Kick-off memo: benchtop rubbing machine

Display laboratories rub the coating on small glass samples by hand, and no two samples match. We will build a benchtop rubbing machine, which rubs a flat sample with a spinning, cloth-covered roller. We expect to sell 20 a year, to order.

**Work**
- Glass 25, 50 and 100 mm square, 0.5 to 3 mm thick, with the whole face rubbed in one pass. Payload is 2 kg with fixtures.
- Feed of 1 to 50 mm/s against 200 N.
- Roller up to 3,000 rpm, cloth speed at least 7 m/s, load torque 0.2 N m. The roller must bear 50 N upward.
- Roller height readable to 0.02 mm or finer, and parallel to the glass within 0.05 mm over 100 mm.
- At least 60 mm of lift for loading and cloth changes.
- At least 25 mm of sideways shift onto fresh cloth, with the sample still covered.

**Surroundings**
- It stands in a clean bench: at most 400 mm wide, 650 mm deep and 550 mm high in any position, mating plugs excepted. Mass is at most 25 kg.
- Dry laboratory. The charge from rubbing must drain to earth.
- Finger gaps of 25 mm to ISO 13854 around moving parts.
- The existing control cabinet supplies 24 V and 48 V, 160 W in all, through a nine-pin D-sub and a nine-pin 16 mm round connector. Laboratories have compressed air, and vacuum at 0.8 bar below atmosphere on 4 mm hose.

**Money and means**
- Parts and machining are to cost under €6,000 a machine, with at most €2,000 of tooling for the project.
- We are a small instrument builder with printers, sheet-metal equipment, lathes and machining centres. Outside firms offer casting, moulding, extrusion, gear cutting, grinding, welding, circuit boards and finishing.

## Design

**1. What the cloth and the glass ask for**

At 3,000 rpm, 7 m/s needs a roller of at least 45 mm. I take 50 mm over the cloth, which gives 7.9 m/s. The 0.2 N m load is then 8 N of drag, and 0.2 × 314 rad/s = 63 W.

The roller's 50 N and the 2 kg payload together put 70 N on the table. The same 50 N tries to lift the roller, so the height structure is sized for stiffness.

**2. Move the glass and keep the roller still**

A travelling roller gantry would make the machine shorter. It would also move about 6 kg of head with a spinning motor. A travelling table and carriage weigh about 3.7 kg, and the depth allows them.

The stroke is 150 mm. It takes the roller's line from 32 mm ahead of a 100 mm sample to 18 mm behind it.

**3. A screw for a slow, even feed**

- A belt on a 40 mm-per-turn pulley would need 200 × 0.040/2π = 1.27 N m. Each full motor step would be 0.2 mm, which is coarse at 1 mm/s.
- A 10 mm ball screw of 5 mm lead needs 200 × 0.005/(2π × 0.9) = 0.18 N m and steps 0.025 mm. At 50 mm/s it turns at 600 rpm.

A NEMA 23 stepper with 1.9 N m holding torque drives the screw through a disc coupling. Two angular contact bearings in the rear block take the thrust, and a small bearing floats in the front housing. A knob on the motor's rear shaft moves the table with the power off.

The carriage runs on four ball bushes on two 16 mm hardened shafts, 130 mm apart, with a free span of 342 mm. With 50 N between the bushes, the shafts give at most 25 × 342³/(48 × 205,000 × 3,217) = 0.03 mm. Shafts of 12 mm would give 0.10 mm.

**4. Holding glass with nothing above it**

Clamps would stand in the cloth's path, so the table uses the vacuum line. Three nested grooves suit the three sample sizes. The smallest holds 20 × 12 mm × 0.08 N/mm² = 19 N. Friction from that may not resist 8 N of drag, so a fence 0.4 mm high stands behind the glass and below its face. The two outer grooves are plugged unless the sample covers them.

The table is 240 mm wide in front but 154 mm behind, which leaves 25 mm to the posts at the side. Its wings stop 25 mm in front of them.

**5. Height in two stages, set by hand**

A third motor axis would spend money on a setting made once per job. One micrometer for a 60 mm lift would need 120 turns at 0.5 mm pitch. I split the motion:

- **Coarse:** two blocks slide on 16 mm posts and lift 74 mm. Collars set the lower stop. Two gas springs together give about 50 to 62 N over the lift, against the gantry's estimated 59 N, and a thumb screw locks each block to its post.
- **Fine:** a 25 mm micrometer reading 0.01 mm moves a slide on crossed roller guides. The head's weight, about 30 N, keeps the spindle on its anvil. Above that nip the operator must lock the slide.

The roller is 101 mm ahead of the posts, which are free for 113 mm. Under 50 N their bending lifts it by 50 × 101² × 113/(2 × 205,000 × 3,217) = 0.04 mm. Posts of 12 mm would give 0.14 mm.

**6. Fresh cloth and a level roller**

The fine slide hangs on two 12 mm cross rods, 84 mm apart, and shifts 35 mm to the left. A knob clamps it. Its point runs on a flat in the upper rod, and the flat's ends are the stops. The roller's 160 mm face covers a centred 100 mm sample up to 30 mm of shift.

The head turns on a 12 mm pivot. Two opposed M3 screws, acting 37 mm above the pivot, level the roller before the four head screws are tightened.

**7. Drive the roller directly**

A belt would allow a narrower head but adds pulleys, tensioning and dust beside the glass. The width allows an in-line motor. It is a 48 V, 80 W brushless type giving 0.25 N m at 3,000 rpm, joined by a disc coupling.

The solid aluminium core runs in two 6001 bearings with non-contact seals. A wave washer presses both toward the drive cheek.

**8. Twenty a year, without tooling**

Castings would need several patterns and would still be machined at every seat. I therefore use plain blocks and plates:

- **Milled aluminium 6061-T6:** base, housing, rear block, carriage, table, slides, head plates and boxes. Pockets have corner radii for the cutter. Most are black anodised with fits and threads masked.
- **Turned:** roller core, hand knob, bearing cap, pivot, post caps and spacers. The clamp knob is steel C45.
- **Hardened ground shafting, cut to length:** guide shafts, posts and cross rods.
- **Laser cut:** housing cover, sensor flag, lock strip and rubbing cloth.
- **Bought:** motors, screw, bearings, guides, micrometer, gas springs, couplings, sensors and connectors.

A steel base would add 1,275 cm³ × 5.15 g/cm³ = 6.6 kg and use up the mass allowance.

Except at the cheek that comes off for a cloth change, paired dowels enter a round hole and a slot that points at it, so their spacing needs no tight tolerance.

**9. Leads, hose and charge**

The D-sub carries the stepper and two limit sensors. The round socket carries the roller motor, its Hall sensors and earth. Sensor leads lie in a groove under their rail. The roller motor's cable stands in a loop behind the head.

The vacuum hose slides through a PTFE guide in the housing and rolls in a free loop in front. Bare seats and bearings lead the metal parts' charge to the earth terminal and, from the head, to an earth core in the motor's cable.

**Order of assembly**

1. Fit feet, hose clips, sensor rail, front housing and guide shafts to the base.
2. Build the carriage with bushes, screw and table, and slide it on from behind.
3. Add the rear block, fixed bearings, cap, locknut and socket box.
4. Fit the floating bearing, hose guide, stepper, hand knob, connector box and cover.
5. Stand the posts and add their feet and collars.
6. Lower the gantry over the posts, then tighten the cross rods' set screws. Add caps and gas springs.
7. Screw on the fine slide, then the roller head. Level it and tighten.

For a cloth change, ease one coupling screw and remove three screws from the far cheek. The cheek slides off its dowels and the roller draws out with its bearings.

**Check against the brief**

- **Samples and full pass:** met. On 0.5 mm glass the fence is only 0.1 mm below the face, so a deeper nip also brushes the fence. Whether that wears the cloth or sheds dust is to be tested.
- **Payload:** met. With 70 N at a rear corner of a 100 mm sample, the nearest bush carries about 105 N with the table's and carriage's weight, against a 774 N rating.
- **Feed, 200 N at 50 mm/s:** to be tested, since stepper torque falls with speed.
- **Roller speed and torque:** met by rating, 7.9 m/s and 0.25 N m. At a cloth friction of about 0.42, that torque allows a continuous nip of only about 24 N.
- **50 N on the roller:** to be tested. I estimate that the gap opens 0.11 mm, and the thumb screws' grip needs proof.
- **Height reading:** met, 0.01 mm.
- **Parallelism:** to be tested.
- **Lift:** met, 74 mm.
- **Sideways shift:** met, 30 mm with a 100 mm sample still covered, of 35 mm in all, to the left only.
- **Size:** met without the hood. Width is 355 mm at full shift, depth about 550 mm with the hose loop forward, and height 492 mm raised. That leaves 45, 100 and 58 mm, and whether the hood keeps within them, open as well as shut, is to be checked.
- **Mass:** met by estimate without the hood, 18.5 kg. The hood's own mass is to be checked against the 6.5 kg left.
- **Finger gaps:** missed. Table to posts is 25 mm, but carriage to post feet is 15.5 mm, the limit sensors' flag passes the left foot at 7 mm, the carriage closes on its bumpers, and the roller is open. A stepper at half its holding torque still pushes about 1,070 N. There is no guard or force limit, so before release the machine must get a hood around all its moving parts, with an interlock that lets neither motor run while it is open and keeps it locked until the roller has run down. Still to be worked out are how the hood opens within the permitted size, what carries it when the base is 250 mm wide and the head reaches 228 mm to the left of centre, and how its lock is wired, since all 18 pins of the two connectors are in use. The model still has neither the hood nor its interlock.
- **Earthing:** to be tested for the metal parts, and open for the glass and cloth. The table's top is anodised and the cloth lies on adhesive tape, so a way to drain their charge, such as an ioniser, must be worked out before release.
- **Supply, 160 W:** to be tested. The roller drive's 4.2 A peak would take 202 W, so its driver must be limited to the rated 2.1 A, which the model doesn't show yet. That is 48 V × 2.1 A = 101 W, which leaves 59 W.
- **Cost:** not costed. Hand-set height, stock shafting and the absence of castings serve it. Parts and machining, with the hood, have still to be priced against €6,000, and any jigs against the €2,000 for tooling.

There is no encoder, so lost steps go unnoticed until a limit sensor trips. The controller must therefore get a routine that checks its step count against a sensor between samples.

design.py (build123d, millimetres) builds the pieces and their assembly, and ends with product, the parts list, where each made piece names the folder of its shop programs. Its other words: bodies: what moves as one, the first standing still; joins: how the copies of a body hold; joints: a tree, each at 0 in the pose drawn; stops: copies that meet at the end of a range; couples: gears, screws, belts and cables; followers: pushed along until they touch; cables: drawn only; order: each copy with the way it comes from, and how far; show: about six seconds of the product at work; carries: the load of its use; yearly: how many are made in a year; spec: the ratings, loads, sizes and flows of such a product; drives: what moves each axis; tools: tool points with their payload; unit: two parts of one bought reducer or screw. Part 1 of 4:

FILE: design.py
"""Benchtop rubbing machine: a stepper feeds a vacuum table under a spinning, cloth-covered roller, whose height is set by hand."""

import math
from functools import cache
from typing import NamedTuple

from build123d import *


# ---- base
FOOT_D, FOOT_H, FOOT_STUD, FOOT_INSET = 25, 15, 6, 13
BASE_W, BASE_T = 250, 12
BASE_L = 425  # rear end
DECK = FOOT_H + BASE_T
LEAD_IN = 0.5  # chamfer on seats and shaft ends
SLIP = 0.03  # off the shaft, in a sliding fit
TIGHT = 0.04  # on the shaft, in a press fit
PIN_FIT = 0.02  # off the hole, for a bought pin that is pressed in
RING_FIT = 0.01  # on a journal, k6 in a bearing's ring
SQUEEZE = 0.5  # on the diameter of a rubber plug
DOWEL_D = 4
DOWEL_PLAY, DOWEL_FLOAT = 0.04, 2  # across and along the slot that takes the second dowel of a pair

# ---- table drive
AXIS_H = 28  # screw and guide shafts over the deck
SCREW_X, SHAFT_X, SHAFT_D = 26, 65, 16
TRAVEL_FRONT, TRAVEL_REAR = 79, 71  # 150 in all; the table runs clear of the roller at both ends
TRIP, OVERRUN = 1.5, 5  # limit sensors and hard stops beyond the travel
HOUSING_W, HOUSING_D, HOUSING_H, COVER_T = 186, 50, 55, 1.5
COVER_SCREWS = [(x, y) for x in (-86, 86) for y in (5, 45)]
FRONT_WALL, REAR_WALL, CHAMBER_W, CHAMBER_D, CHAMBER_FLOOR, CHAMBER_R = 8, 6, 108, 14, 8.5, 6.5
REAR_WALL_Y = FRONT_WALL + CHAMBER_D
CHAMBER_Y = FRONT_WALL + CHAMBER_D / 2
BAY_Y, BAY_GAP, BAY_R = REAR_WALL_Y + REAR_WALL, 2, 4.5  # the carriage's nose runs into a bay in the housing's back
HOUSING_SEAT, BLOCK_SEAT = 13, 15  # depth of the shafts' seats
HOUSING_SCREWS = [(side * x, y) for side in (-1, 1) for x, y in ((40, CHAMBER_Y), (SHAFT_X, 42))]
HOUSING_DOWELS = [(-45, 42), (45, 42)]
STEPPER_S, STEPPER_PITCH, STEPPER_PILOT, STEPPER_SHAFT = 56.4, 47.14, 38.1, 8  # NEMA 23
STEPPER_L, STEPPER_EAR, STEPPER_FRONT, STEPPER_REAR, STEPPER_NOTCH = 80, 5, 10, 16, 10.5
STEPPER_OUT = 19  # rear shaft
STEPPER_NOSE = 12  # front shaft
STEPPER_HOLES = [(u * STEPPER_PITCH / 2, v * STEPPER_PITCH / 2) for u in (-1, 1) for v in (-1, 1)]
LEAD_X, LEAD_H = -7, 17  # where the stepper's lead enters the housing
STEPPER_LEAD_D, LEAD_WAY = 4, 12  # the way passes the lead's plug
LEAD_DUCT_Y, LEAD_DUCT_H, LEAD_MOUTH_D, LEAD_MOUTH_L, LEAD_MOUTH_H = 17, 12.5, 19, 17, 19  # under the left shaft to the connector box
BOOT_W, BOOT_H, BOOT_L, BOOT_GAP = 9, 8, 22, 11  # the lead's boot on the stepper's side
KNOB_D, KNOB_T, KNOB_HUB_D, KNOB_HUB_L, KNOB_GAP = 30, 11, 18, 7, 1
SCREW_D, SCREW_LEAD, SCREW_THREAD_L = 10, 5, 348  # lead and length
FIXED_BEARING, FLOATING_BEARING = (8, 22, 7), (6, 15, 5)  # 708 and 696
SHIM_T = 0.2  # chosen at assembly, so that the cap nips the outer rings as it seats
SCREW_JOURNAL, SCREW_END_D, SCREW_END_L, SCREW_ROOT = 20, 6, 9, 8
TABLE_COUPLING_Y = 2.5
CAP_D, CAP_BORE, CAP_T, CAP_CIRCLE = 36, 18, 4, 29  # bearing cap
CAP_SCREWS = [(CAP_CIRCLE / 2 * math.cos(math.radians(a)), CAP_CIRCLE / 2 * math.sin(math.radians(a))) for a in (45, 135, 225, 315)]
LOCKNUT_T = 5
BUMPER_X, BUMPER_D, BUMPER_L, BUMPER_PROUD = -35, 8, 6, 2

# ---- carriage and table
CARRIAGE_Y = BAY_Y + OVERRUN + TRAVEL_FRONT
CARRIAGE_W, CARRIAGE_TOP, CARRIAGE_BOTTOM = 165, 19, -17  # about the shafts' axes
CARRIAGE_L = 182
BAY_W, BAY_H = CARRIAGE_W + 2 * BAY_GAP, CARRIAGE_TOP - CARRIAGE_BOTTOM + 2 * BAY_GAP
BAY_FLOOR = AXIS_H + CARRIAGE_BOTTOM - BAY_GAP
HOLLOW_X, HOLLOW_Y, HOLLOW_W, HOLLOW_L, HOLLOW_R = -10, 102, 48, 132, 8  # lightening pocket
BUSH_D, BUSH_L = 28, 37  # LM16UU
CLIP_GROOVE_D, CLIP_GROOVE_W, CLIP_T, CLIP_EDGE = 29.4, 1.3, 1.2, 2.2  # DIN 472 for a 28 bore
BUSH_INSET = CLIP_EDGE + CLIP_GROOVE_W
SPACER_D, SPACER_PLAY = 27.8, 0.1
BUSH_SPAN, BUSH_WAY = 135, 30  # length of the carriage's bores, and their wider ends behind
CARRIAGE_SPACER_BORE, CARRIAGE_SPACER_L = 24, BUSH_SPAN - 2 * (BUSH_INSET + BUSH_L) - SPACER_PLAY
NUT_FLANGE_D, NUT_FLATS, NUT_FLANGE_T, NUT_CIRCLE = 43, 26, 11, 33  # compact flanged nut for a 10 x 5 screw
NUT_SCREWS = [(NUT_CIRCLE / 2 * math.cos(math.radians(a)), NUT_CIRCLE / 2 * math.sin(math.radians(a))) for a in (30, 150, 210, 330)]
NUT_POCKET_W, NUT_POCKET_H, NUT_POCKET_R = NUT_FLANGE_D + 1, NUT_FLATS + 1, 6
NUT_D, NUT_L, SCREW_WAY = 23, 18, 15
PORT_X, PORT_Z, PORT_THREAD, PORT_PITCH, PORT_DEPTH = -7, 7, 9.73, 0.907, 9  # G1/8
FEED_Y, FEED_D = 84, 5  # riser from the port to the table
TABLE_Y = 48  # behind the carriage's front
TABLE_W, TABLE_WING, TABLE_T, TABLE_CORNER, TABLE_EDGE = 240, 38, 28, 6, 5
TABLE_REAR_W, TABLE_L = 154, 115  # this part and the wings keep 25 from the posts, a finger's gap to ISO 13854
PEDESTAL_W, PEDESTAL_L, PEDESTAL_H = 146, 100, 8
TABLE_OUTLINE = [(-TABLE_W / 2, 0), (TABLE_W / 2, 0), (TABLE_W / 2, TABLE_WING), (TABLE_REAR_W / 2, TABLE_WING), (TABLE_REAR_W / 2, TABLE_L),
                 (-TABLE_REAR_W / 2, TABLE_L), (-TABLE_REAR_W / 2, TABLE_WING), (-TABLE_W / 2, TABLE_WING)]
PLENUM_Y, PLENUM_W, PLENUM_L, PLENUM_H, PLENUM_R = 60, 120, 56, 26, 7
SEAL_W, SEAL_L, SEAL_R, SEAL_CORD, SEAL_GROOVE_W, SEAL_GROOVE_H = 132, 68, 10, 2, 2.7, 1.5
FENCE_Y, FENCE_W, FENCE_T, FENCE_H = 105, 130, 3, 0.4  # squares the sample and takes the cloth's drag; lower than the thinnest glass
BED = PEDESTAL_H + TABLE_T - FENCE_H
# Three suction grooves, by width, front and rear: at 0.8 bar they hold samples of 25, 50 and 100 square with 19, 135 and 500 N.
# The two outer ones are plugged unless the sample covers them.
ZONES = [(18, 84, 94), (42, 61, 98), (90, 36, 102)]
ZONE_W, ZONE_H, ZONE_R, ZONE_HOLE, ZONE_PLUG_SEAT = 2, 0.5, 3, 1.5, (6.5, 2.5)
TABLE_SCREWS = [(x, y) for x in (-43, 43) for y in (16, 100)]
TABLE_DOWELS = [(-30, 16), (30, 16)]
KEY_WAY_D, KEY_WAY_Y = 11, CARRIAGE_Y + TABLE_Y + PLENUM_Y  # each pair of table screws is run over these holes in the base

# ---- rear block
BLOCK_Y = CARRIAGE_Y + CARRIAGE_L + TRAVEL_REAR + OVERRUN
BLOCK_T, BLOCK_H = 20, 49
BLOCK_SCREWS, BLOCK_DOWELS = [(-48, 10), (48, 10)], [(-82, 10), (82, 10)]
LOCKNUT_Y = BLOCK_Y + BLOCK_T - SHIM_T
SHOULDER_Y = LOCKNUT_Y - 2 * FIXED_BEARING[2]
FLOATING_Y = SHOULDER_Y - SCREW_THREAD_L
SHAFT_L = BLOCK_Y + BLOCK_SEAT - (BAY_Y - HOUSING_SEAT) - 1
SOCKET_X, SOCKET_H, SOCKET_HOLE = -25, 17, 16.2  # GX16
SOCKET_BOX_W, SOCKET_BOX_D, SOCKET_BOX_H, SOCKET_PANEL = 46, 35, 44, 2
SOCKET_ROOM_W, SOCKET_ROOM_H, SOCKET_ROOM_R, SOCKET_ROOM_Z = 30, 32, 5.5, 19  # 21 free behind the socket's tails
SOCKET_BOX_SCREWS = [(-19, 22), (19, 22)]
GLAND_Y, EARTH_X = 12, -9  # in the socket box

# ---- limit sensors, connector box
RAIL_X, RAIL_W, RAIL_H, RAIL_L = -90.5, 14, 9, BLOCK_Y - HOUSING_D
RAIL_SCREWS = [(1, 32 + 48 * i) for i in range(6)]
DUCT_X, DUCT_W, DUCT_H = -4, 3, 6  # groove for the sensors' leads
DUCT_MOUTH, MOUTH_W = 14, 5.5  # its mouths pass a sensor's plug
MOUTH_X = DUCT_X + (MOUTH_W - DUCT_W) / 2
FLAG_Y, FLAG_W, FLAG_T, FLAG_PITCH = 173, 16, 1, 8
FLAG_TOP, FLAG_SCREW_Z, FLAG_STEP, FLAG_TIP = 18, 14, 4, -12.5
FLAG_OUT = -RAIL_X - CARRIAGE_W / 2
SENSOR_W, SENSOR_L, SENSOR_BASE, SENSOR_FORK, SENSOR_H, SENSOR_HOLES = 13.4, 20, 3.5, 6, 12.5, [(0, 7), (0, 13.5)]
FRONT_BEAM = CARRIAGE_Y + FLAG_Y - FLAG_W / 2 - TRAVEL_FRONT - TRIP - HOUSING_D  # along the rail
REAR_BEAM = CARRIAGE_Y + FLAG_Y + FLAG_W / 2 + TRAVEL_REAR + TRIP - HOUSING_D
DUCT_MOUTHS = [FRONT_BEAM - SENSOR_FORK / 2 - DUCT_MOUTH / 2, REAR_BEAM + SENSOR_FORK / 2 - SENSOR_L - DUCT_MOUTH / 2]
BOX_W, BOX_H = (BASE_W - HOUSING_W) / 2, HOUSING_H + COVER_T
BOX_ROOM_W, BOX_ROOM_H, BOX_ROOM_R, BOX_PANEL, BOX_LEDGE = 34, 50, 4.5, 2, 11
BOX_NOTCH_W, BOX_NOTCH_H, BOX_NOTCH_L = 4, 9, 14  # way in for the sensors' leads
BOX_SCREWS = [(y, z) for y in (4, HOUSING_D - 4) for z in (12, 40)]
DSUB_H, DSUB_PITCH, DSUB_CUT_W, DSUB_CUT_H, DSUB_CUT_R, DSUB_STAND = 38, 25, 19.4, 11, 2.2, 6  # DE-9
BOARD_W, BOARD_L, BOARD_T, BOARD_R, BOARD_H = 32, 44, 1.6, 4, 27
BOARD_SCREWS = [(-11, -17.5), (11, -17.5)]
BOARD_X = -BOX_W + BOX_PANEL + DSUB_STAND
XH_PITCH, MOTOR_SOCKET, SENSOR_SOCKETS = 2.5, (0, 1), [(-6.5, -8), (6.5, -8)]  # JST XH
TUBE_D = 4
UNION_D, UNION_L = 10, 32
HOSE_BORE, HOSE_TAIL, HOSE_HEAD, HOSE_PLAY = TUBE_D + 0.3, 8, (13, 4), 0.1  # the hose slides through the housing in this guide
HOSE_GUIDE_L = 11.5  # short of the fitting at the hard stop
TUBE_X, TUBE_CLIPS_Y = -52, (15, BASE_L - 16)  # under the base

# ---- posts and gantry
POST_X, POST_Y, POST_H = 110, 305, 325
POST_SEAT = 5  # bored in the base, which so sets the posts' spacing
POST_L = POST_H + POST_SEAT
POST_CAP_D, POST_CAP_H, POST_CAP_EDGE = 22, 9, 1
POST_CAP_STUD, RELIEF_L, RELIEF_D = 10, 2, 4.6  # M6
STAND_W, STAND_FRONT, STAND_REAR, STAND_H, STAND_R = 24, 22, 26, 32, 2  # post foot
STAND_SCREWS, STAND_CLAMP_Y, SLIT = [(-6.5, 17), (6.5, 17)], -15, 1.5
COLLAR_D, COLLAR_H = 34, 13
GANTRY_Z, GANTRY_H = 226, 108  # middle and height of blocks, back clamp and slide
SLIDER_W, SLIDER_FRONT, SLIDER_REAR = 32, 41, 16
PAD_W, PAD_L, PAD_STUD_Z = 16, 80, 32  # on each block's back, for its gas spring
HEIGHT_LOCK_L = 20
ROD_D, ROD_Y, ROD_Z = 12, -29, 42
ROD_SEAT = 24
ROD_L = 2 * (POST_X - SLIDER_W / 2 + ROD_SEAT) - 0.2
CROSS, ROD_FLAT = 35, 1.5  # the head shifts so far left of centre, while the knob's point runs on a flat of the rod
LOCK_SPACER_BORE, LOCK_SPACER_L = 16.1, GANTRY_H - 2 * (BUSH_INSET + BUSH_L) - SPACER_PLAY
CLAMP_W, CLAMP_T = 72, 22
CLAMP_SCREWS = [(x, z) for x in (-24, 24) for z in (-20, 20)]
CLAMP_DOWELS = [(0, -26), (0, 26)]
CLAMP_KNOB_D, CLAMP_KNOB_T, CLAMP_NECK_D, CLAMP_NECK_L, CLAMP_STUD = 30, 9, 23, 7, 9
CABLE_CLIP = (10, -30)  # screw behind the back clamp
LIFT = DECK + POST_H - (GANTRY_Z + GANTRY_H / 2) + CLIP_EDGE + CLIP_GROOVE_W - CLIP_T  # until the circlips meet the caps

# ---- fine slide
SLIDE_W, SLIDE_T = 108, 32
SLIDE_Y = POST_Y + ROD_Y - CLAMP_T / 2 - SLIDE_T
FINE, FINE_END = 12.5, 13  # each way: the micrometer's scale, and the stops just beyond it
WEB, SLIDE_GAP = 9, 0.5
GUIDE_OUT, GUIDE_W, GUIDE_H, GUIDE_RAIL, GUIDE_EDGE, GUIDE_L, GUIDE_PITCH = 49, 18, 8, 8.3, 3.5, 100, 25  # crossed roller guide, size 3
GUIDE_Z = -2
GUIDE_SCREWS = [GUIDE_Z + GUIDE_PITCH * k for k in (-1.5, -0.5, 0.5, 1.5)]
SPARE_HOLES = [(u * x, GUIDE_Z + v * z) for x, z in ((45.5, 47.5), (40.5, 43)) for u in (-1, 1) for v in (-1, 1)]
CHANNEL_X, CHANNEL_W = 16, 16
STOP_Z, STOP_D, STOP_L = 12, 6, 16
STOP_SLOT_W, STOP_SLOT_L, STOP_SLOT_H = STOP_D + 1, 2 * FINE_END + STOP_D, 8
EDGE_Y = (WEB - SLIDE_GAP) / 2  # screws in the slide plate's edges
BRACKET_W, BRACKET_FOOT, BRACKET_COLUMN, BRACKET_H, BRACKET_R, BRACKET_SCREW_X = 38, 9, 21, 40, 1.6, 15
BRACKET_L, BRACKET_ARM = 26, 11
MICROMETER_Y, SLEEVE_D, THIMBLE_D, GRIP_D, THIMBLE_Z, GRIP_Z, MICROMETER_H = 16, 13, 15.5, 17, 30, 64, 98
STEM_D, STEM_L, SPINDLE_D, SPINDLE_OUT, MICROMETER_PITCH = 10, 15, 6.35, 30, 0.5
ANVIL_D, ANVIL_L = 6, 24
LOCK_Y, STRIP_T, STRIP_FRONT, STRIP_REAR, STRIP_R, STRIP_OFF = 6, 1, 1, 30, 2, 3
STRIP_SCREWS, STRIP_END = [(24, 22), (24, -40)], 6
STRIP_TOP, STRIP_BOTTOM = STRIP_SCREWS[0][1] + STRIP_END, STRIP_SCREWS[1][1] - STRIP_END
STRIP_NOTCH_Y, STRIP_NOTCH_Z = 10, 20  # passes the key to the left levelling screw

# ---- roller head
ROLLER_D, ROLLER_FACE, ROLLER_Y = 50, 160, 204
ROLLER_Z = DECK + AXIS_H + CARRIAGE_TOP + PEDESTAL_H + TABLE_T + ROLLER_D / 2
CLOTH_T, CLOTH_SEAM, BOND = 2, 1, 0.1  # rubbing velvet on adhesive tape; the seam in degrees
CORE_D = ROLLER_D - 2 * CLOTH_T
NECK_D = 16
ROLLER_BEARING, WAVE_H, CHEEK_LIP = (12, 28, 8), 1.4, 24  # 6001
RING_GROOVE_D, RING_GROOVE_W = 11.5, 1.1  # DIN 471 for a 12 shaft
DRIVE_END_D, DRIVE_END_L, DRIVE_FLAT = 10, 18, 0.5
CHEEK_X, CHEEK_T, CHEEK_DROP, CHEEK_RISE, CHEEK_R = 90.5, 11, 16, 29, 3
BEAM_END, BEAM_W, BEAM_T = -145, 54, 12
CHEEK_SCREWS = (-22, 0, 22)
CHEEK_DOWELS, DOWEL_DEPTH = (-14, 14), 7
DOWEL_SLOT_W, DOWEL_SLOT_L = DOWEL_D + 0.1, CHEEK_T + DOWEL_D + 0.1  # the far cheek slides off its dowels to free the roller
MOUNT_W, MOUNT_T = 76, 8
MOUNT_SCREWS, MOUNT_DOWELS = (-18, 18), (-8, 8)
MOTOR_S, MOTOR_L, MOTOR_FLANGE, MOTOR_NOTCH = 70, 40, 7, 14
MOTOR_COVER, MOTOR_SEAM = 3, 0.6
MOTOR_PLUG_W, MOTOR_PLUG_T, MOTOR_PLUG_L, MOTOR_PLUG_SEAT = 16, 7, 14, 7  # 10 ways, 3 pitch
MOTOR_CIRCLE, MOTOR_SPIGOT, MOTOR_SHAFT, MOTOR_OUT = 82, 64, 8, 25  # 70 mm motor frame
MOTOR_HOLES = [(MOTOR_CIRCLE / 2 * math.cos(math.radians(a)), MOTOR_CIRCLE / 2 * math.sin(math.radians(a))) for a in (45, 135, 225, 315)]
SOLE_W, SOLE_L, SOLE_T = 110, 50, 8  # head foot
SOLE_Y = SLIDE_Y - SOLE_L - ROLLER_Y  # from the roller's axis
SOLE_SCREWS = [(x, y) for x in (-45.5, 45.5) for y in (7, 43)]
SOLE_DOWELS = [(-30, 25), (30, 25)]
UPRIGHT_W, UPRIGHT_H, UPRIGHT_T = 74, 74, 8
UPRIGHT_Z = ROLLER_Z + CHEEK_RISE + BEAM_T + SOLE_T
UPRIGHT_SCREWS = [(x, z) for x in (-23, 23) for z in (16, 62)]
UPRIGHT_FIXINGS = (-31, -10, 10, 31)  # from below
PIVOT_Z, BOSS_D, BOSS_T = 31, 33, 5
PIVOT_D, PIVOT_SPIGOT = 12, 5
UPRIGHT_DOWELS = (-20.5, 20.5)
LEVEL_X, LEVEL_Z, LEVEL_WAY, LEVEL_SEAT, LEVEL_SCREW_L = 31, 26, 5.5, 5, 20  # two opposed screws turn the head on its pivot by these pins


class Coupling(NamedTuple):
    """A double disc coupling with a clamp screw in each hub."""
    d: float
    hub: float
    gap: float
    middle: float
    bores: tuple
    screw: float
    screw_l: float

    @property
    def length(self):
        return 2 * (self.hub + self.gap) + self.middle


TABLE_COUPLING = Coupling(25, 7, 1.5, 2, (STEPPER_SHAFT, SCREW_END_D), 3, 8)
ROLLER_COUPLING = Coupling(32, 12, 2, 10, (MOTOR_SHAFT, DRIVE_END_D), 4, 12)

# ---- holes
UP, DOWN, RIGHT, LEFT, BACK, FORWARD = (0, 0, 1), (0, 0, -1), (1, 0, 0), (-1, 0, 0), (0, 1, 0), (0, -1, 0)
PITCH = {3: 0.5, 4: 0.7, 5: 0.8, 6: 1}
CLEARANCE = {3: 3.4, 4: 4.5, 5: 5.5, 6: 6.6}
COUNTERBORE = {3: (6, 3.4), 4: (8, 4.4), 5: (10, 5.5), 6: (11, 6.5)}
POINT = math.tan(math.radians(20)) / 2  # height of a 140 degree drill point, in diameters
ON_FLOOR, HANGING = (Align.CENTER, Align.CENTER, Align.MIN), (Align.CENTER, Align.CENTER, Align.MAX)


class Holes(NamedTuple):
    """Like holes that run along way from their mouths. A pilot is the smaller hole that goes on below a thread or a reamed length; a stretch makes a slot."""
    kind: str
    d: float
    depth: float
    way: tuple
    mouths: list
    through: bool = False
    pilot: tuple = None
    counterbore: tuple = None
    lead_in: float = 0
    pitch: float = 0
    stretch: tuple = None


def drilled(d, depth, way, mouths, through=False, counterbore=None):
    return Holes("drilled", d, depth, way, mouths, through, counterbore=counterbore)


def flat_drilled(d, depth, way, mouths):
    return Holes("flat", d, depth, way, mouths)


def clearance(m, depth, way, mouths, sunk=False):
    return Holes("drilled", CLEARANCE[m], depth, way, mouths, True, counterbore=COUNTERBORE[m] if sunk else None)


def tapped(m, depth, way, mouths, through=False, pitch=None, drill_depth=None, counterbore=None):
    pitch = pitch or PITCH[m]
    return Holes("tapped", m, depth, way, mouths, through, (round(m - pitch, 1), drill_depth or depth + 2 * pitch), counterbore, pitch=pitch)


def reamed(d, depth, way, mouths, through=False):
    return Holes("reamed", d, depth, way, mouths, through, (round(d - 0.2, 1), depth + 1), lead_in=LEAD_IN if d > 6 else 0.3)


def bored(d, depth, way, mouths, through=False):
    return Holes("bored", d, depth, way, mouths, through, lead_in=LEAD_IN)


def milled(d, depth, way, mouths, through=False):
    return Holes("milled", d, depth, way, mouths, through, lead_in=LEAD_IN)


def dowel_pair(depth, way, mouths, through=False, name="dowel"):
    """A reamed hole locates the piece on one dowel. A slot that points at that hole clocks it on the other, whatever their distance."""
    first, second = mouths
    hole, stretch = reamed(DOWEL_D, depth, way, [first], through), (Vector(second) - Vector(first)).normalized() * DOWEL_FLOAT
    return {f"{name} hole": hole, f"{name} slot": Holes("slot", DOWEL_D + DOWEL_PLAY, depth, way, [second], through, lead_in=hole.lead_in, stretch=tuple(stretch))}


def facing(mouth, way):
    """The place at a mouth whose -z runs along way."""
    return Plane(mouth, z_dir=-Vector(way)).location


def seats(holes, sink=0):
    """Where the heads of the screws in these holes bear."""
    sink += holes.counterbore[1] if holes.counterbore else 0
    return [facing(mouth, holes.way) * Pos(0, 0, -sink) for mouth in holes.mouths]


def slot_section(slots, grow=0):
    """At the slots' mouths, facing the way they run."""
    stretch, wide = Vector(slots.stretch), slots.d + 2 * grow
    with BuildSketch(*[Plane(mouth, x_dir=stretch, z_dir=slots.way) for mouth in slots.mouths]) as section:
        SlotOverall(wide + stretch.length, wide)
    return section.sketch


def cut_holes(patterns):
    """Cuts each named pattern of holes from the part that is being built."""
    for holes in patterns.values():
        if holes.kind == "slot":
            extrude(slot_section(holes), amount=holes.depth, mode=Mode.SUBTRACT)
            extrude(slot_section(holes, holes.lead_in), amount=holes.lead_in, taper=45, mode=Mode.SUBTRACT)
            continue
        with Locations(*[facing(mouth, holes.way) for mouth in holes.mouths]):
            Cylinder(holes.d / 2, holes.depth, align=HANGING, mode=Mode.SUBTRACT)
            if holes.counterbore:
                Cylinder(holes.counterbore[0] / 2, holes.counterbore[1], align=HANGING, mode=Mode.SUBTRACT)
            if holes.lead_in:
                Cone(holes.d / 2, holes.d / 2 + holes.lead_in, holes.lead_in, align=HANGING, mode=Mode.SUBTRACT)
            if not holes.through and holes.kind in ("drilled", "tapped", "reamed"):
                d, depth = holes.pilot or (holes.d, holes.depth)
                if holes.pilot:
                    Cylinder(d / 2, depth, align=HANGING, mode=Mode.SUBTRACT)
                with Locations((0, 0, -depth)):
                    Cone(0, d / 2, POINT * d, align=HANGING, mode=Mode.SUBTRACT)


def cut_clip_grooves(mouths, way, length):
    """A circlip groove at each end of the ball bushes' bores."""
    with Locations(*[facing(mouth, way) for mouth in mouths]), Locations((0, 0, -CLIP_EDGE), (0, 0, BUSH_INSET - length)):
        Cylinder(CLIP_GROOVE_D / 2, CLIP_GROOVE_W, align=HANGING, mode=Mode.SUBTRACT)


def turned(profile):
    """The half section through (diameter, z) points, closed along the axis unless it is a ring."""
    with BuildSketch(Plane.XZ) as section:
        Polygon(*[(d / 2, z) for d, z in profile], align=None)
    return section.sketch


def clip_reach(d):
    """From the middle of a P-clip's loop to its screw."""
    return d / 2 + 8


# ================================================================ made pieces: base and table drive
BASE_HOLES = {
    "feet": tapped(6, 7.5, UP, [(x * (BASE_W / 2 - FOOT_INSET), y, -BASE_T) for x in (-1, 1) for y in (FOOT_INSET, BASE_L - FOOT_INSET)]),
    "housing screws": clearance(6, BASE_T, UP, [(x, y, -BASE_T) for x, y in HOUSING_SCREWS], sunk=True),
    "rear block screws": clearance(6, BASE_T, UP, [(x, BLOCK_Y + y, -BASE_T) for x, y in BLOCK_SCREWS], sunk=True),
    "post seats": bored(SHAFT_D, POST_SEAT, DOWN, [(x, POST_Y, 0) for x in (-POST_X, POST_X)]),
    "post screws": clearance(6, BASE_T, UP, [(x, POST_Y, -BASE_T) for x in (-POST_X, POST_X)]),
    "post foot screws": clearance(6, BASE_T, UP, [(side * POST_X + x, POST_Y + y, -BASE_T) for side in (-1, 1) for x, y in STAND_SCREWS], sunk=True),
    "dowels": reamed(DOWEL_D - PIN_FIT, BASE_T, UP, [(x, y, -BASE_T) for x, y in HOUSING_DOWELS] + [(x, BLOCK_Y + y, -BASE_T) for x, y in BLOCK_DOWELS], through=True),
    "key ways": drilled(KEY_WAY_D, BASE_T, UP, [(x, KEY_WAY_Y, -BASE_T) for x, _ in TABLE_SCREWS[::2]], through=True),
    "tube clips": tapped(4, 7.5, UP, [(TUBE_X - clip_reach(d), y, -BASE_T) for d, y in zip((TUBE_D, UNION_D), TUBE_CLIPS_Y)]),
    "rail screws": tapped(3, 8, DOWN, [(RAIL_X + x, HOUSING_D + y, 0) for x, y in RAIL_SCREWS]),
}


def make_base_plate():
    with BuildPart() as base:
        with BuildSketch():
            Rectangle(BASE_W, BASE_L, align=(Align.CENTER, Align.MIN))
        extrude(amount=-BASE_T)
        cut_holes(BASE_HOLES)
    return base.part


HOUSING_HOLES = {
    "cover screws": tapped(3, 5.5, DOWN, [(x, y, HOUSING_H) for x, y in COVER_SCREWS]),
    "shaft set screws": tapped(5, HOUSING_H - AXIS_H - SHAFT_D / 2 + 1, DOWN, [(x, BAY_Y - HOUSING_SEAT / 2, HOUSING_H) for x in (-SHAFT_X, SHAFT_X)], through=True),
    "base screws": tapped(6, BAY_FLOOR, UP, [(x, y, 0) for x, y in HOUSING_SCREWS], through=True),
    **dowel_pair(BAY_FLOOR, UP, [(x, y, 0) for x, y in HOUSING_DOWELS], through=True),
    "motor pilot": bored(STEPPER_PILOT + 0.1, FRONT_WALL, BACK, [(SCREW_X, 0, AXIS_H)], through=True),
    "bearing bore": bored(FLOATING_BEARING[1], REAR_WALL, BACK, [(SCREW_X, REAR_WALL_Y, AXIS_H)], through=True),
    "motor screws": tapped(4, 9.5, BACK, [(SCREW_X + x, 0, AXIS_H + z) for x, z in STEPPER_HOLES]),
    "lead way": drilled(LEAD_WAY, FRONT_WALL, BACK, [(LEAD_X, 0, LEAD_H)], through=True),
    "hose guide": drilled(HOSE_TAIL, FRONT_WALL, BACK, [(PORT_X, 0, AXIS_H + PORT_Z)], through=True, counterbore=HOSE_HEAD),
    "shaft seats": bored(SHAFT_D, HOUSING_SEAT, FORWARD, [(x, BAY_Y, AXIS_H) for x in (-SHAFT_X, SHAFT_X)]),
    "fitting window": milled(17, REAR_WALL, FORWARD, [(PORT_X, BAY_Y, AXIS_H + PORT_Z)], through=True),
    "bumper seat": flat_drilled(BUMPER_D - SQUEEZE, BUMPER_L - BUMPER_PROUD, FORWARD, [(BUMPER_X, BAY_Y, AXIS_H)]),
    "box screws": tapped(3, 10.5, RIGHT, [(-HOUSING_W / 2, y, z) for y, z in BOX_SCREWS]),
    "lead duct": drilled(LEAD_WAY, (HOUSING_W - CHAMBER_W) / 2 + CHAMBER_R, RIGHT, [(-HOUSING_W / 2, LEAD_DUCT_Y, LEAD_DUCT_H)]),
    "mouth of the duct": milled(LEAD_MOUTH_D, LEAD_MOUTH_L, RIGHT, [(-HOUSING_W / 2, LEAD_DUCT_Y, LEAD_MOUTH_H)]),
}


def make_front_housing():
    with BuildPart() as housing:
        with BuildSketch():
            Rectangle(HOUSING_W, HOUSING_D, align=(Align.CENTER, Align.MIN))
        extrude(amount=HOUSING_H)
        with BuildSketch(Plane.XY.offset(CHAMBER_FLOOR)), Locations((0, CHAMBER_Y)):  # room for the coupling and the stepper's lead
            RectangleRounded(CHAMBER_W, CHAMBER_D, CHAMBER_R)
        extrude(amount=HOUSING_H, mode=Mode.SUBTRACT)
        with BuildSketch(Plane.XZ.offset(-HOUSING_D)), Locations((0, BAY_FLOOR + BAY_H / 2)):  # the carriage's bay
            RectangleRounded(BAY_W, BAY_H, BAY_R)
        extrude(amount=HOUSING_D - BAY_Y, mode=Mode.SUBTRACT)
        cut_holes(HOUSING_HOLES)
    return housing.part


def make_housing_cover():
    with BuildPart() as cover:
        with BuildSketch():
            Rectangle(HOUSING_W, HOUSING_D, align=(Align.CENTER, Align.MIN))
            with Locations(*COVER_SCREWS):
                Circle(CLEARANCE[3] / 2, mode=Mode.SUBTRACT)
        extrude(amount=COVER_T)
    return cover.part


HOSE_GUIDE_PROFILE = [(HOSE_TAIL - HOSE_PLAY - 2 * LEAD_IN, HOSE_GUIDE_L), (HOSE_TAIL - HOSE_PLAY, HOSE_GUIDE_L - LEAD_IN), (HOSE_TAIL - HOSE_PLAY, HOSE_HEAD[1]),
                      (HOSE_HEAD[0] - HOSE_PLAY, HOSE_HEAD[1]), (HOSE_HEAD[0] - HOSE_PLAY, HOSE_PLAY)]
HOSE_FLARE = 1


def make_hose_guide():
    """Its head lies in the housing's front wall, where the stepper's flange shuts it in."""
    with BuildPart() as guide:
        revolve(turned([(HOSE_BORE, HOSE_GUIDE_L), *HOSE_GUIDE_PROFILE, (HOSE_BORE, HOSE_PLAY)]), Axis.Z)
        chamfer(guide.edges().filter_by(GeomType.CIRCLE).group_by(SortBy.RADIUS)[0], HOSE_FLARE)
    return guide.part


CAP_HOLES = {"screws": clearance(3, CAP_T, DOWN, [(x, y, CAP_T) for x, y in CAP_SCREWS])}


def make_bearing_cap():
    with BuildPart() as cap:
        with BuildSketch():
            Circle(CAP_D / 2)
            Circle(CAP_BORE / 2, mode=Mode.SUBTRACT)
        extrude(amount=CAP_T)
        chamfer(cap.edges().group_by(Axis.Z)[-1], LEAD_IN)
        cut_holes(CAP_HOLES)
    return cap.part


KNOB_HOLES = {"set screw": tapped(4, (KNOB_HUB_D - STEPPER_SHAFT) / 2 + 1, FORWARD, [(0, KNOB_HUB_D / 2, KNOB_HUB_L / 2)], through=True)}
KNOB_PROFILE = [(KNOB_HUB_D - 2 * LEAD_IN, 0), (KNOB_HUB_D, LEAD_IN), (KNOB_HUB_D, KNOB_HUB_L), (KNOB_D - 2 * LEAD_IN, KNOB_HUB_L),
                (KNOB_D, KNOB_HUB_L + LEAD_IN), (KNOB_D, KNOB_HUB_L + KNOB_T - LEAD_IN), (KNOB_D - 2 * LEAD_IN, KNOB_HUB_L + KNOB_T)]


def make_hand_knob():
    with BuildPart() as knob:
        revolve(turned([(STEPPER_SHAFT, LEAD_IN), (STEPPER_SHAFT + 2 * LEAD_IN, 0), *KNOB_PROFILE, (STEPPER_SHAFT, KNOB_HUB_L + KNOB_T)]), Axis.Z)
        cut_holes(KNOB_HOLES)
    return knob.part


def ground_bar(d, length, tapped_ends=None):
    """Linear shafting, which is sold hardened and ground just under its size."""
    with BuildPart() as bar:
        Cylinder((d - SLIP) / 2, length, align=ON_FLOOR)
        chamfer(bar.edges().filter_by(GeomType.CIRCLE), LEAD_IN)
        cut_holes(tapped_ends or {})
    return bar.part


def make_guide_shaft():
    return ground_bar(SHAFT_D, SHAFT_L)


BLOCK_HOLES = {
    "shaft seats": bored(SHAFT_D, BLOCK_SEAT, BACK, [(x, 0, AXIS_H) for x in (-SHAFT_X, SHAFT_X)]),
    "screw way": milled(CAP_BORE, SHOULDER_Y - BLOCK_Y, BACK, [(SCREW_X, 0, AXIS_H)], through=True),
    "bumper seat": flat_drilled(BUMPER_D - SQUEEZE, BUMPER_L - BUMPER_PROUD, BACK, [(BUMPER_X, 0, AXIS_H)]),
    "bearing seat": bored(FIXED_BEARING[1], BLOCK_Y + BLOCK_T - SHOULDER_Y, FORWARD, [(SCREW_X, BLOCK_T, AXIS_H)]),
    "cap screws": tapped(3, 7.5, FORWARD, [(SCREW_X + x, BLOCK_T, AXIS_H + z) for x, z in CAP_SCREWS]),
    "socket box screws": tapped(3, 9.5, FORWARD, [(SOCKET_X + x, BLOCK_T, z) for x, z in SOCKET_BOX_SCREWS]),
    "earth screw": tapped(4, 8.5, FORWARD, [(SOCKET_X + EARTH_X, BLOCK_T, SOCKET_H)]),
    "shaft set screws": tapped(5, BLOCK_H - AXIS_H - SHAFT_D / 2 + 1, DOWN, [(x, BLOCK_SEAT / 2, BLOCK_H) for x in (-SHAFT_X, SHAFT_X)], through=True),
    "base screws": tapped(6, 12, UP, [(x, y, 0) for x, y in BLOCK_SCREWS]),
    **dowel_pair(9, UP, [(x, y, 0) for x, y in BLOCK_DOWELS]),
}


def make_rear_block():
    with BuildPart() as block:
        with BuildSketch():
            Rectangle(HOUSING_W, BLOCK_T, align=(Align.CENTER, Align.MIN))
        extrude(amount=BLOCK_H)
        cut_holes(BLOCK_HOLES)
    return block.part


SOCKET_BOX_HOLES = {
    "block screws": clearance(3, SOCKET_BOX_D, FORWARD, [(x, SOCKET_BOX_D, z) for x, z in SOCKET_BOX_SCREWS], sunk=True),
    "socket": drilled(SOCKET_HOLE, SOCKET_PANEL, FORWARD, [(0, SOCKET_BOX_D, SOCKET_H)], through=True),
    "gland": tapped(12, SOCKET_BOX_H - SOCKET_ROOM_Z - SOCKET_ROOM_H / 2, DOWN, [(0, GLAND_Y, SOCKET_BOX_H)], through=True, pitch=1.5),
}


def make_socket_box():
    """Open toward the rear block, which closes it at y = 0."""
    with BuildPart() as box:
        with BuildSketch(Plane.XZ):
            Rectangle(SOCKET_BOX_W, SOCKET_BOX_H, align=(Align.CENTER, Align.MIN))
        extrude(amount=-SOCKET_BOX_D)
        with BuildSketch(Plane.XZ), Locations((0, SOCKET_ROOM_Z)):
            RectangleRounded(SOCKET_ROOM_W, SOCKET_ROOM_H, SOCKET_ROOM_R)
        extrude(amount=SOCKET_PANEL - SOCKET_BOX_D, mode=Mode.SUBTRACT)
        cut_holes(SOCKET_BOX_HOLES)
    return box.part


# ================================================================ made pieces: carriage and table
CARRIAGE_HOLES = {
    "bush bores": bored(BUSH_D, BUSH_SPAN, BACK, [(x, 0, 0) for x in (-SHAFT_X, SHAFT_X)], through=True),
    "bush ways": milled(BUSH_WAY, CARRIAGE_L - BUSH_SPAN, FORWARD, [(x, CARRIAGE_L, 0) for x in (-SHAFT_X, SHAFT_X)]),
    "screw way": drilled(SCREW_WAY, CARRIAGE_L - NUT_FLANGE_T, BACK, [(SCREW_X, NUT_FLANGE_T, 0)], through=True),
    "nut seat": bored(NUT_D, NUT_L + 1, BACK, [(SCREW_X, NUT_FLANGE_T, 0)]),
    "nut screws": tapped(4, 8, BACK, [(SCREW_X + x, NUT_FLANGE_T, z) for x, z in NUT_SCREWS]),
    "vacuum port": tapped(PORT_THREAD, PORT_DEPTH, BACK, [(PORT_X, 0, PORT_Z)], pitch=PORT_PITCH, drill_depth=FEED_Y + FEED_D / 2 + 1),
    "vacuum riser": drilled(FEED_D, CARRIAGE_TOP - PORT_Z, DOWN, [(PORT_X, FEED_Y, CARRIAGE_TOP)], through=True),
    "dowels": reamed(DOWEL_D - PIN_FIT, 6, DOWN, [(x, TABLE_Y + y, CARRIAGE_TOP) for x, y in TABLE_DOWELS]),
    "table screws": clearance(5, CARRIAGE_TOP - CARRIAGE_BOTTOM, UP, [(x, TABLE_Y + y, CARRIAGE_BOTTOM) for x, y in TABLE_SCREWS], sunk=True),
    "flag screws": tapped(3, 6, RIGHT, [(-CARRIAGE_W / 2, FLAG_Y + y * FLAG_PITCH / 2, FLAG_SCREW_Z) for y in (-1, 1)]),
}


def make_carriage():
    with BuildPart() as carriage:
        with BuildSketch(Plane.XY.offset(CARRIAGE_BOTTOM)):
            Rectangle(CARRIAGE_W, CARRIAGE_L, align=(Align.CENTER, Align.MIN))
        extrude(amount=CARRIAGE_TOP - CARRIAGE_BOTTOM)
        with BuildSketch(), Locations((HOLLOW_X, HOLLOW_Y)):
            RectangleRounded(HOLLOW_W, HOLLOW_L, HOLLOW_R)
        extrude(amount=CARRIAGE_BOTTOM, mode=Mode.SUBTRACT)
        with BuildSketch(Plane.XZ), Locations((SCREW_X, 0)):  # the nut's flange lies flush
            RectangleRounded(NUT_POCKET_W, NUT_POCKET_H, NUT_POCKET_R)
        extrude(amount=-NUT_FLANGE_T, mode=Mode.SUBTRACT)
        with BuildSketch(Plane.XY.offset(CARRIAGE_TOP)), Locations((0, TABLE_Y + PLENUM_Y)):  # O-ring groove
            RectangleRounded(SEAL_W + SEAL_GROOVE_W, SEAL_L + SEAL_GROOVE_W, SEAL_R + SEAL_GROOVE_W / 2)
            RectangleRounded(SEAL_W - SEAL_GROOVE_W, SEAL_L - SEAL_GROOVE_W, SEAL_R - SEAL_GROOVE_W / 2, mode=Mode.SUBTRACT)
        extrude(amount=-SEAL_GROOVE_H, mode=Mode.SUBTRACT)
        cut_holes(CARRIAGE_HOLES)
        cut_clip_grooves(CARRIAGE_HOLES["bush bores"].mouths, BACK, BUSH_SPAN)
        chamfer(carriage.edges().filter_by(GeomType.CIRCLE).filter_by_position(Axis.Y, BUSH_SPAN - 0.1, BUSH_SPAN + 0.1).group_by(SortBy.RADIUS)[0], LEAD_IN)
    return carriage.part


def spacer(bore, length, holes=None):
    with BuildPart() as sleeve:
        with BuildSketch():
            Circle(SPACER_D / 2)
            Circle(bore / 2, mode=Mode.SUBTRACT)
        extrude(amount=length)
        chamfer(sleeve.edges().filter_by(GeomType.CIRCLE).group_by(SortBy.RADIUS)[-1], LEAD_IN)
        cut_holes(holes or {})
    return sleeve.part


def make_carriage_spacer():
    return spacer(CARRIAGE_SPACER_BORE, CARRIAGE_SPACER_L)


TABLE_HOLES = {
    "screws": tapped(5, 16, UP, [(x, y, 0) for x, y in TABLE_SCREWS]),
    **dowel_pair(7, UP, [(x, y, 0) for x, y in TABLE_DOWELS]),
    "inner zone": drilled(ZONE_HOLE, BED - PLENUM_H, DOWN, [(0, front, BED) for _, front, _ in ZONES[:1]], through=True),
    "outer zones": tapped(3, BED - PLENUM_H, DOWN, [(0, front, BED) for _, front, _ in ZONES[1:]], through=True, counterbore=ZONE_PLUG_SEAT),
}


def make_table():
    with BuildPart() as table:
        with BuildSketch(Plane.XY.offset(PEDESTAL_H)) as top:
            Polygon(*TABLE_OUTLINE, align=None)
            fillet(top.vertices(), TABLE_CORNER)
        extrude(amount=BED - PEDESTAL_H)
        fillet(table.edges().group_by(Axis.Z)[-1], TABLE_EDGE)
        with BuildSketch(Plane.XY.offset(BED)), Locations((0, FENCE_Y)):
            Rectangle(FENCE_W, FENCE_T, align=(Align.CENTER, Align.MIN))
        extrude(amount=FENCE_H)
        with BuildSketch(), Locations((0, PLENUM_Y)):
            RectangleRounded(PEDESTAL_W, PEDESTAL_L, TABLE_CORNER)
        extrude(amount=PEDESTAL_H)
        with BuildSketch(), Locations((0, PLENUM_Y)):
            RectangleRounded(PLENUM_W, PLENUM_L, PLENUM_R)
        extrude(amount=PLENUM_H, mode=Mode.SUBTRACT)
        for wide, front, rear in ZONES:
            with BuildSketch(Plane.XY.offset(BED)), Locations((0, (front + rear) / 2)):
                RectangleRounded(wide + ZONE_W, rear - front + ZONE_W, ZONE_R + ZONE_W / 2)
                RectangleRounded(wide - ZONE_W, rear - front - ZONE_W, ZONE_R - ZONE_W / 2, mode=Mode.SUBTRACT)
            extrude(amount=-ZONE_H, mode=Mode.SUBTRACT)
        cut_holes(TABLE_HOLES)
    return table.part


def make_sensor_flag():
    """A Z of sheet: its upper leg lies on x = 0, and its blade hangs over the sensors' slots."""
    with BuildPart() as flag:
        with BuildSketch(Plane.XZ) as section:
            Polygon((0, FLAG_TOP), (-FLAG_T, FLAG_TOP), (-FLAG_T, FLAG_STEP + FLAG_T), (-FLAG_OUT - FLAG_T / 2, FLAG_STEP + FLAG_T), (-FLAG_OUT - FLAG_T / 2, FLAG_TIP),
                    (-FLAG_OUT + FLAG_T / 2, FLAG_TIP), (-FLAG_OUT + FLAG_T / 2, FLAG_STEP), (0, FLAG_STEP), align=None)
            for corner, r in (((-FLAG_T, FLAG_STEP + FLAG_T), FLAG_T), ((-FLAG_OUT + FLAG_T / 2, FLAG_STEP), FLAG_T),
                              ((0, FLAG_STEP), 2 * FLAG_T), ((-FLAG_OUT - FLAG_T / 2, FLAG_STEP + FLAG_T), 2 * FLAG_T)):
                fillet(section.vertices().sort_by_distance(corner)[0], r)
        extrude(amount=FLAG_W / 2, both=True)
        cut_holes({"screws": clearance(3, FLAG_T, RIGHT, [(-FLAG_T, y * FLAG_PITCH / 2, FLAG_SCREW_Z) for y in (-1, 1)])})
    return flag.part


RAIL_HOLES = {
    "base screws": clearance(3, RAIL_H, DOWN, [(x, y, RAIL_H) for x, y in RAIL_SCREWS]),
    "sensor screws": tapped(3, RAIL_H, DOWN, [(x, beam + way * y, RAIL_H) for beam, way in ((FRONT_BEAM, 1), (REAR_BEAM, -1)) for x, y in SENSOR_HOLES], through=True),
}


def make_sensor_rail():
    with BuildPart() as rail:
        with BuildSketch(Plane.XZ):
            Rectangle(RAIL_W, RAIL_H, align=(Align.CENTER, Align.MIN))
            with Locations((DUCT_X, 0)):
                Rectangle(DUCT_W, DUCT_H, align=(Align.CENTER, Align.MIN), mode=Mode.SUBTRACT)
        extrude(amount=-RAIL_L)
        with BuildSketch(), Locations(*[(MOUTH_X, y) for y in DUCT_MOUTHS]):
            SlotOverall(DUCT_MOUTH, MOUTH_W, rotation=90)
        extrude(amount=RAIL_H, mode=Mode.SUBTRACT)
        cut_holes(RAIL_HOLES)
    return rail.part


BOX_HOLES = {
    "housing screws": clearance(3, BOX_W, RIGHT, [(-BOX_W, y, z) for y, z in BOX_SCREWS], sunk=True),
    "jack screws": drilled(3.1, BOX_PANEL, RIGHT, [(-BOX_W, (HOUSING_D + y * DSUB_PITCH) / 2, DSUB_H) for y in (-1, 1)], through=True),
    "board screws": tapped(3, BOX_PANEL + DSUB_STAND, RIGHT, [(-BOX_W, HOUSING_D / 2 + u, BOARD_H + v) for u, v in BOARD_SCREWS], through=True),
}


def make_connector_box():
    """Open toward the housing, which closes it at x = 0."""
    with BuildPart() as box:
        with BuildSketch(Plane.YZ):
            Rectangle(HOUSING_D, BOX_H, align=Align.MIN)
        extrude(amount=-BOX_W)
        with BuildSketch(Plane.YZ), Locations((HOUSING_D / 2, BOX_H / 2)):
            RectangleRounded(BOX_ROOM_W, BOX_ROOM_H, BOX_ROOM_R)
        extrude(amount=BOARD_X, mode=Mode.SUBTRACT)
        with BuildSketch(Plane.YZ), Locations((HOUSING_D / 2, (BOX_H + BOX_LEDGE) / 2)):  # deeper above the board's ledge
            RectangleRounded(BOX_ROOM_W, BOX_ROOM_H - BOX_LEDGE, BOX_ROOM_R)
        extrude(amount=BOX_PANEL - BOX_W, mode=Mode.SUBTRACT)
        with BuildSketch(Plane.YZ), Locations((HOUSING_D / 2, DSUB_H)):  # DE-9 cut-out
            RectangleRounded(DSUB_CUT_W, DSUB_CUT_H, DSUB_CUT_R)
        extrude(amount=-BOX_W, mode=Mode.SUBTRACT)
        with BuildSketch(Plane.YZ), Locations((HOUSING_D, 0)):
            RectangleRounded(2 * BOX_NOTCH_L, 2 * BOX_NOTCH_H, BOX_ROOM_R)
        extrude(amount=-BOX_NOTCH_W, mode=Mode.SUBTRACT)
        cut_holes(BOX_HOLES)
    return box.part


def make_junction_board():
    with BuildPart() as board:
        with BuildSketch():
            RectangleRounded(BOARD_W, BOARD_L, BOARD_R)
            with Locations(*BOARD_SCREWS):
                Circle(3.2 / 2, mode=Mode.SUBTRACT)
        extrude(amount=BOARD_T)
    return board.part


# ================================================================ made pieces: posts and gantry
POST_HOLES = {"foot screw": tapped(6, 13, UP, [(0, 0, 0)]), "cap": tapped(6, 13, DOWN, [(0, 0, POST_L)])}


def make_post():
    return ground_bar(SHAFT_D, POST_L, POST_HOLES)


def stud_profile(length):
    """An M6 stud that hangs below z = 0, from its tip to the relief under the shoulder."""
    return [(RELIEF_D, -length), (6, (6 - RELIEF_D) / 2 - length), (6, -RELIEF_L), (RELIEF_D, -RELIEF_L), (RELIEF_D, 0)]


POST_CAP_PROFILE = [(POST_CAP_D - 2 * LEAD_IN, 0), (POST_CAP_D, LEAD_IN), (POST_CAP_D, POST_CAP_H - POST_CAP_EDGE), (POST_CAP_D - 2 * POST_CAP_EDGE, POST_CAP_H)]


def make_post_cap():
    with BuildPart() as cap:
        revolve(turned([(0, -POST_CAP_STUD), *stud_profile(POST_CAP_STUD), *POST_CAP_PROFILE, (0, POST_CAP_H)]), Axis.Z)
    return cap.part


STAND_HOLES = {
    "post bore": bored(SHAFT_D, STAND_H, DOWN, [(0, 0, STAND_H)], through=True),
    "base screws": tapped(6, 12, UP, [(x, y, 0) for x, y in STAND_SCREWS]),
    "base screws, turned over": tapped(6, 12, DOWN, [(x, y, STAND_H) for x, y in STAND_SCREWS]),
    "gas spring": tapped(4, 8.5, FORWARD, [(0, STAND_REAR, STAND_H / 2)]),
    "clamp screw": clearance(5, STAND_W / 2, LEFT, [(STAND_W / 2, STAND_CLAMP_Y, STAND_H / 2)], sunk=True),
    "clamp thread": tapped(5, STAND_W / 2, LEFT, [(0, STAND_CLAMP_Y, STAND_H / 2)], through=True),
}


def make_post_foot():
    """The left one is turned over, so that both clamp screws face outward."""
    with BuildPart() as foot:
        with BuildSketch(), Locations((0, (STAND_REAR - STAND_FRONT) / 2)):
            RectangleRounded(STAND_W, STAND_FRONT + STAND_REAR, STAND_R)
        extrude(amount=STAND_H)
        cut_holes(STAND_HOLES)
        chamfer(foot.edges().group_by(Axis.Z)[0].filter_by(GeomType.CIRCLE).sort_by(SortBy.RADIUS)[-1], LEAD_IN)
        with BuildSketch():
            Rectangle(SLIT, STAND_FRONT, align=(Align.CENTER, Align.MAX))
        extrude(amount=STAND_H, mode=Mode.SUBTRACT)
    return foot.part

SLIDER_HOLES = {
    "bush bore": bored(BUSH_D, GANTRY_H, DOWN, [(0, 0, GANTRY_H / 2)], through=True),
    "rod seats": reamed(ROD_D, ROD_SEAT, LEFT, [(SLIDER_W / 2, ROD_Y, z) for z in (-ROD_Z, ROD_Z)]),
    "rod set screws": tapped(4, SLIDER_FRONT + ROD_Y - ROD_D / 2 + 1, BACK, [(0, -SLIDER_FRONT, z) for z in (-ROD_Z, ROD_Z)], through=True),
    "lock screw": tapped(5, STAND_REAR - BUSH_D / 2 + 1, FORWARD, [(0, STAND_REAR, 0)], through=True),
    "gas spring": tapped(4, 8.5, FORWARD, [(0, STAND_REAR, z) for z in (-PAD_STUD_Z, PAD_STUD_Z)]),
}


def make_sliding_block():
    """The right one is turned over."""
    with BuildPart() as block:
        with BuildSketch(), Locations((0, (SLIDER_REAR - SLIDER_FRONT) / 2)):
            Rectangle(SLIDER_W, SLIDER_FRONT + SLIDER_REAR)
        extrude(amount=GANTRY_H / 2, both=True)
        with BuildSketch(Plane.XZ.offset(-STAND_REAR)):  # the pad's face is in line with the post foot's back
            Rectangle(PAD_W, PAD_L)
        extrude(amount=STAND_REAR - SLIDER_REAR)
        cut_holes(SLIDER_HOLES)
        cut_clip_grooves(SLIDER_HOLES["bush bore"].mouths, DOWN, GANTRY_H)
        chamfer(block.edges().group_by(Axis.Z)[0].filter_by(GeomType.CIRCLE), LEAD_IN)
    return block.part


LOCK_SPACER_HOLES = {"lock screw": clearance(5, (SPACER_D - LOCK_SPACER_BORE) / 2 + 1, FORWARD, [(0, SPACER_D / 2, LOCK_SPACER_L / 2)])}


def make_lock_spacer():
    """Keeps the bushes apart. The thumb screw, threaded in the block, passes through it to the post."""
    return spacer(LOCK_SPACER_BORE, LOCK_SPACER_L, LOCK_SPACER_HOLES)


ROD_FLAT_ENDS = ((ROD_L - RELIEF_D) / 2 - CROSS, (ROD_L + RELIEF_D) / 2)


def make_cross_rod():
    """The flat's ends stop the clamp knob's point."""
    with BuildPart() as rod:
        add(ground_bar(ROD_D, ROD_L))
        with BuildSketch(Plane.XY.offset(ROD_FLAT_ENDS[0])), Locations((0, ROD_D / 2 - ROD_FLAT)):
            Rectangle(ROD_D, ROD_D, align=(Align.CENTER, Align.MIN))
        extrude(amount=ROD_FLAT_ENDS[1] - ROD_FLAT_ENDS[0], mode=Mode.SUBTRACT)
    return rod.part


CLAMP_HOLES = {
    "rod bores": reamed(ROD_D, CLAMP_W, LEFT, [(CLAMP_W / 2, CLAMP_T / 2, z) for z in (-ROD_Z, ROD_Z)], through=True),
    "knob": tapped(6, GANTRY_H / 2 - ROD_Z - ROD_D / 2 + 1, DOWN, [(0, CLAMP_T / 2, GANTRY_H / 2)], through=True),
    "slide screws": clearance(5, CLAMP_T, FORWARD, [(x, CLAMP_T, z) for x, z in CLAMP_SCREWS], sunk=True),
    "dowels": reamed(DOWEL_D - PIN_FIT, 6, BACK, [(x, 0, z) for x, z in CLAMP_DOWELS]),
    "cable clip": tapped(4, 7.5, FORWARD, [(CABLE_CLIP[0], CLAMP_T, CABLE_CLIP[1])]),
}


def make_back_clamp():
    with BuildPart() as clamp:
        with BuildSketch(Plane.XZ):
            Rectangle(CLAMP_W, GANTRY_H)
        extrude(amount=-CLAMP_T)
        cut_holes(CLAMP_HOLES)
    return clamp.part


CLAMP_POINT = CLAMP_STUD + ROD_FLAT
CLAMP_KNOB_PROFILE = [(CLAMP_NECK_D - 2 * LEAD_IN, 0), (CLAMP_NECK_D, LEAD_IN), (CLAMP_NECK_D, CLAMP_NECK_L), (CLAMP_KNOB_D - 2 * LEAD_IN, CLAMP_NECK_L),
                      (CLAMP_KNOB_D, CLAMP_NECK_L + LEAD_IN), (CLAMP_KNOB_D, CLAMP_NECK_L + CLAMP_KNOB_T - POST_CAP_EDGE),
                      (CLAMP_KNOB_D - 2 * POST_CAP_EDGE, CLAMP_NECK_L + CLAMP_KNOB_T)]


def make_clamp_knob():
    with BuildPart() as knob:
        revolve(turned([(0, -CLAMP_POINT), (RELIEF_D, -CLAMP_POINT), *stud_profile(CLAMP_STUD), *CLAMP_KNOB_PROFILE, (0, CLAMP_NECK_L + CLAMP_KNOB_T)]), Axis.Z)
    return knob.part


# ================================================================ made pieces: fine slide
GUIDE_X = GUIDE_OUT - GUIDE_W / 2
SLIDE_BASE_HOLES = {
    "guide screws": clearance(4, SLIDE_T - WEB - GUIDE_H, FORWARD, [(x * (GUIDE_OUT - GUIDE_W + GUIDE_EDGE), SLIDE_T, z) for x in (-1, 1) for z in GUIDE_SCREWS], sunk=True),
    "clamp screws": tapped(5, 10, FORWARD, [(x, SLIDE_T, z) for x, z in CLAMP_SCREWS]),
    **dowel_pair(7, FORWARD, [(x, SLIDE_T, z) for x, z in CLAMP_DOWELS]),
    "anvil": reamed(ANVIL_D - PIN_FIT, ANVIL_L - (BRACKET_H - SPINDLE_OUT), DOWN, [(0, MICROMETER_Y, GANTRY_H / 2)]),
    "strip screws": tapped(4, 8.5, RIGHT, [(-SLIDE_W / 2, y, z) for y, z in STRIP_SCREWS]),
}


def make_slide_base():
    """The fixed half of the fine slide; y = 0 is the slide's front face."""
    with BuildPart() as base:
        with BuildSketch():
            with Locations((0, SLIDE_T)):
                Rectangle(SLIDE_W, SLIDE_T - WEB - GUIDE_H - SLIDE_GAP, align=(Align.CENTER, Align.MAX))
                Rectangle(2 * GUIDE_X, SLIDE_T - WEB - GUIDE_H, align=(Align.CENTER, Align.MAX))  # beds of the inner rails
                Rectangle(2 * (GUIDE_OUT - GUIDE_W), SLIDE_T - WEB - SLIDE_GAP, align=(Align.CENTER, Align.MAX))  # their shoulders
            with Locations((-CHANNEL_X, WEB + GUIDE_H), (CHANNEL_X, WEB + GUIDE_H)):
                Rectangle(CHANNEL_W, GUIDE_H, align=(Align.CENTER, Align.MAX), mode=Mode.SUBTRACT)
        extrude(amount=GANTRY_H / 2, both=True)
        with BuildSketch(Plane.XZ), Locations((0, STOP_Z)):  # the stop pin meets its ends
            SlotOverall(STOP_SLOT_L, STOP_SLOT_W, rotation=90)
        extrude(amount=-(WEB + SLIDE_GAP + STOP_SLOT_H), mode=Mode.SUBTRACT)
        cut_holes(SLIDE_BASE_HOLES)
    return base.part


SLIDE_PLATE_HOLES = {
    "guide screws": clearance(4, WEB, BACK, [(x * (GUIDE_OUT - GUIDE_EDGE), 0, z) for x in (-1, 1) for z in GUIDE_SCREWS], sunk=True),
    "spare threads": tapped(3, WEB, BACK, [(x, 0, z) for x, z in SPARE_HOLES], through=True),
    "head screws": tapped(4, WEB, BACK, [(x, 0, UPRIGHT_Z + z - GANTRY_Z) for x, z in UPRIGHT_SCREWS], through=True),
    "pivot": reamed(PIVOT_D, WEB, BACK, [(0, 0, UPRIGHT_Z + PIVOT_Z - GANTRY_Z)], through=True),
    "stop pin": reamed(STOP_D - PIN_FIT, WEB, BACK, [(0, 0, STOP_Z)], through=True),
    "bracket screws": tapped(3, 8, DOWN, [(x, EDGE_Y, GANTRY_H / 2) for x in (-BRACKET_SCREW_X, BRACKET_SCREW_X)]),
    "levelling pins": drilled(LEVEL_WAY, WEB, BACK, [(x, 0, LEVEL_Z) for x in (-LEVEL_X, LEVEL_X)], through=True),
    "left levelling screw": tapped(3, SLIDE_W / 2 - LEVEL_X - DOWEL_D / 2, RIGHT, [(-SLIDE_W / 2, EDGE_Y, LEVEL_Z)], through=True),
    "right levelling screw": tapped(3, SLIDE_W / 2 - LEVEL_X - DOWEL_D / 2, LEFT, [(SLIDE_W / 2, EDGE_Y, LEVEL_Z)], through=True),
    "preload screws": tapped(3, SLIDE_W / 2 - GUIDE_OUT, LEFT, [(SLIDE_W / 2, WEB + GUIDE_H / 2, z) for z in GUIDE_SCREWS], through=True),
    "lock screw": tapped(3, 7, RIGHT, [(-SLIDE_W / 2, LOCK_Y, 0)]),
}
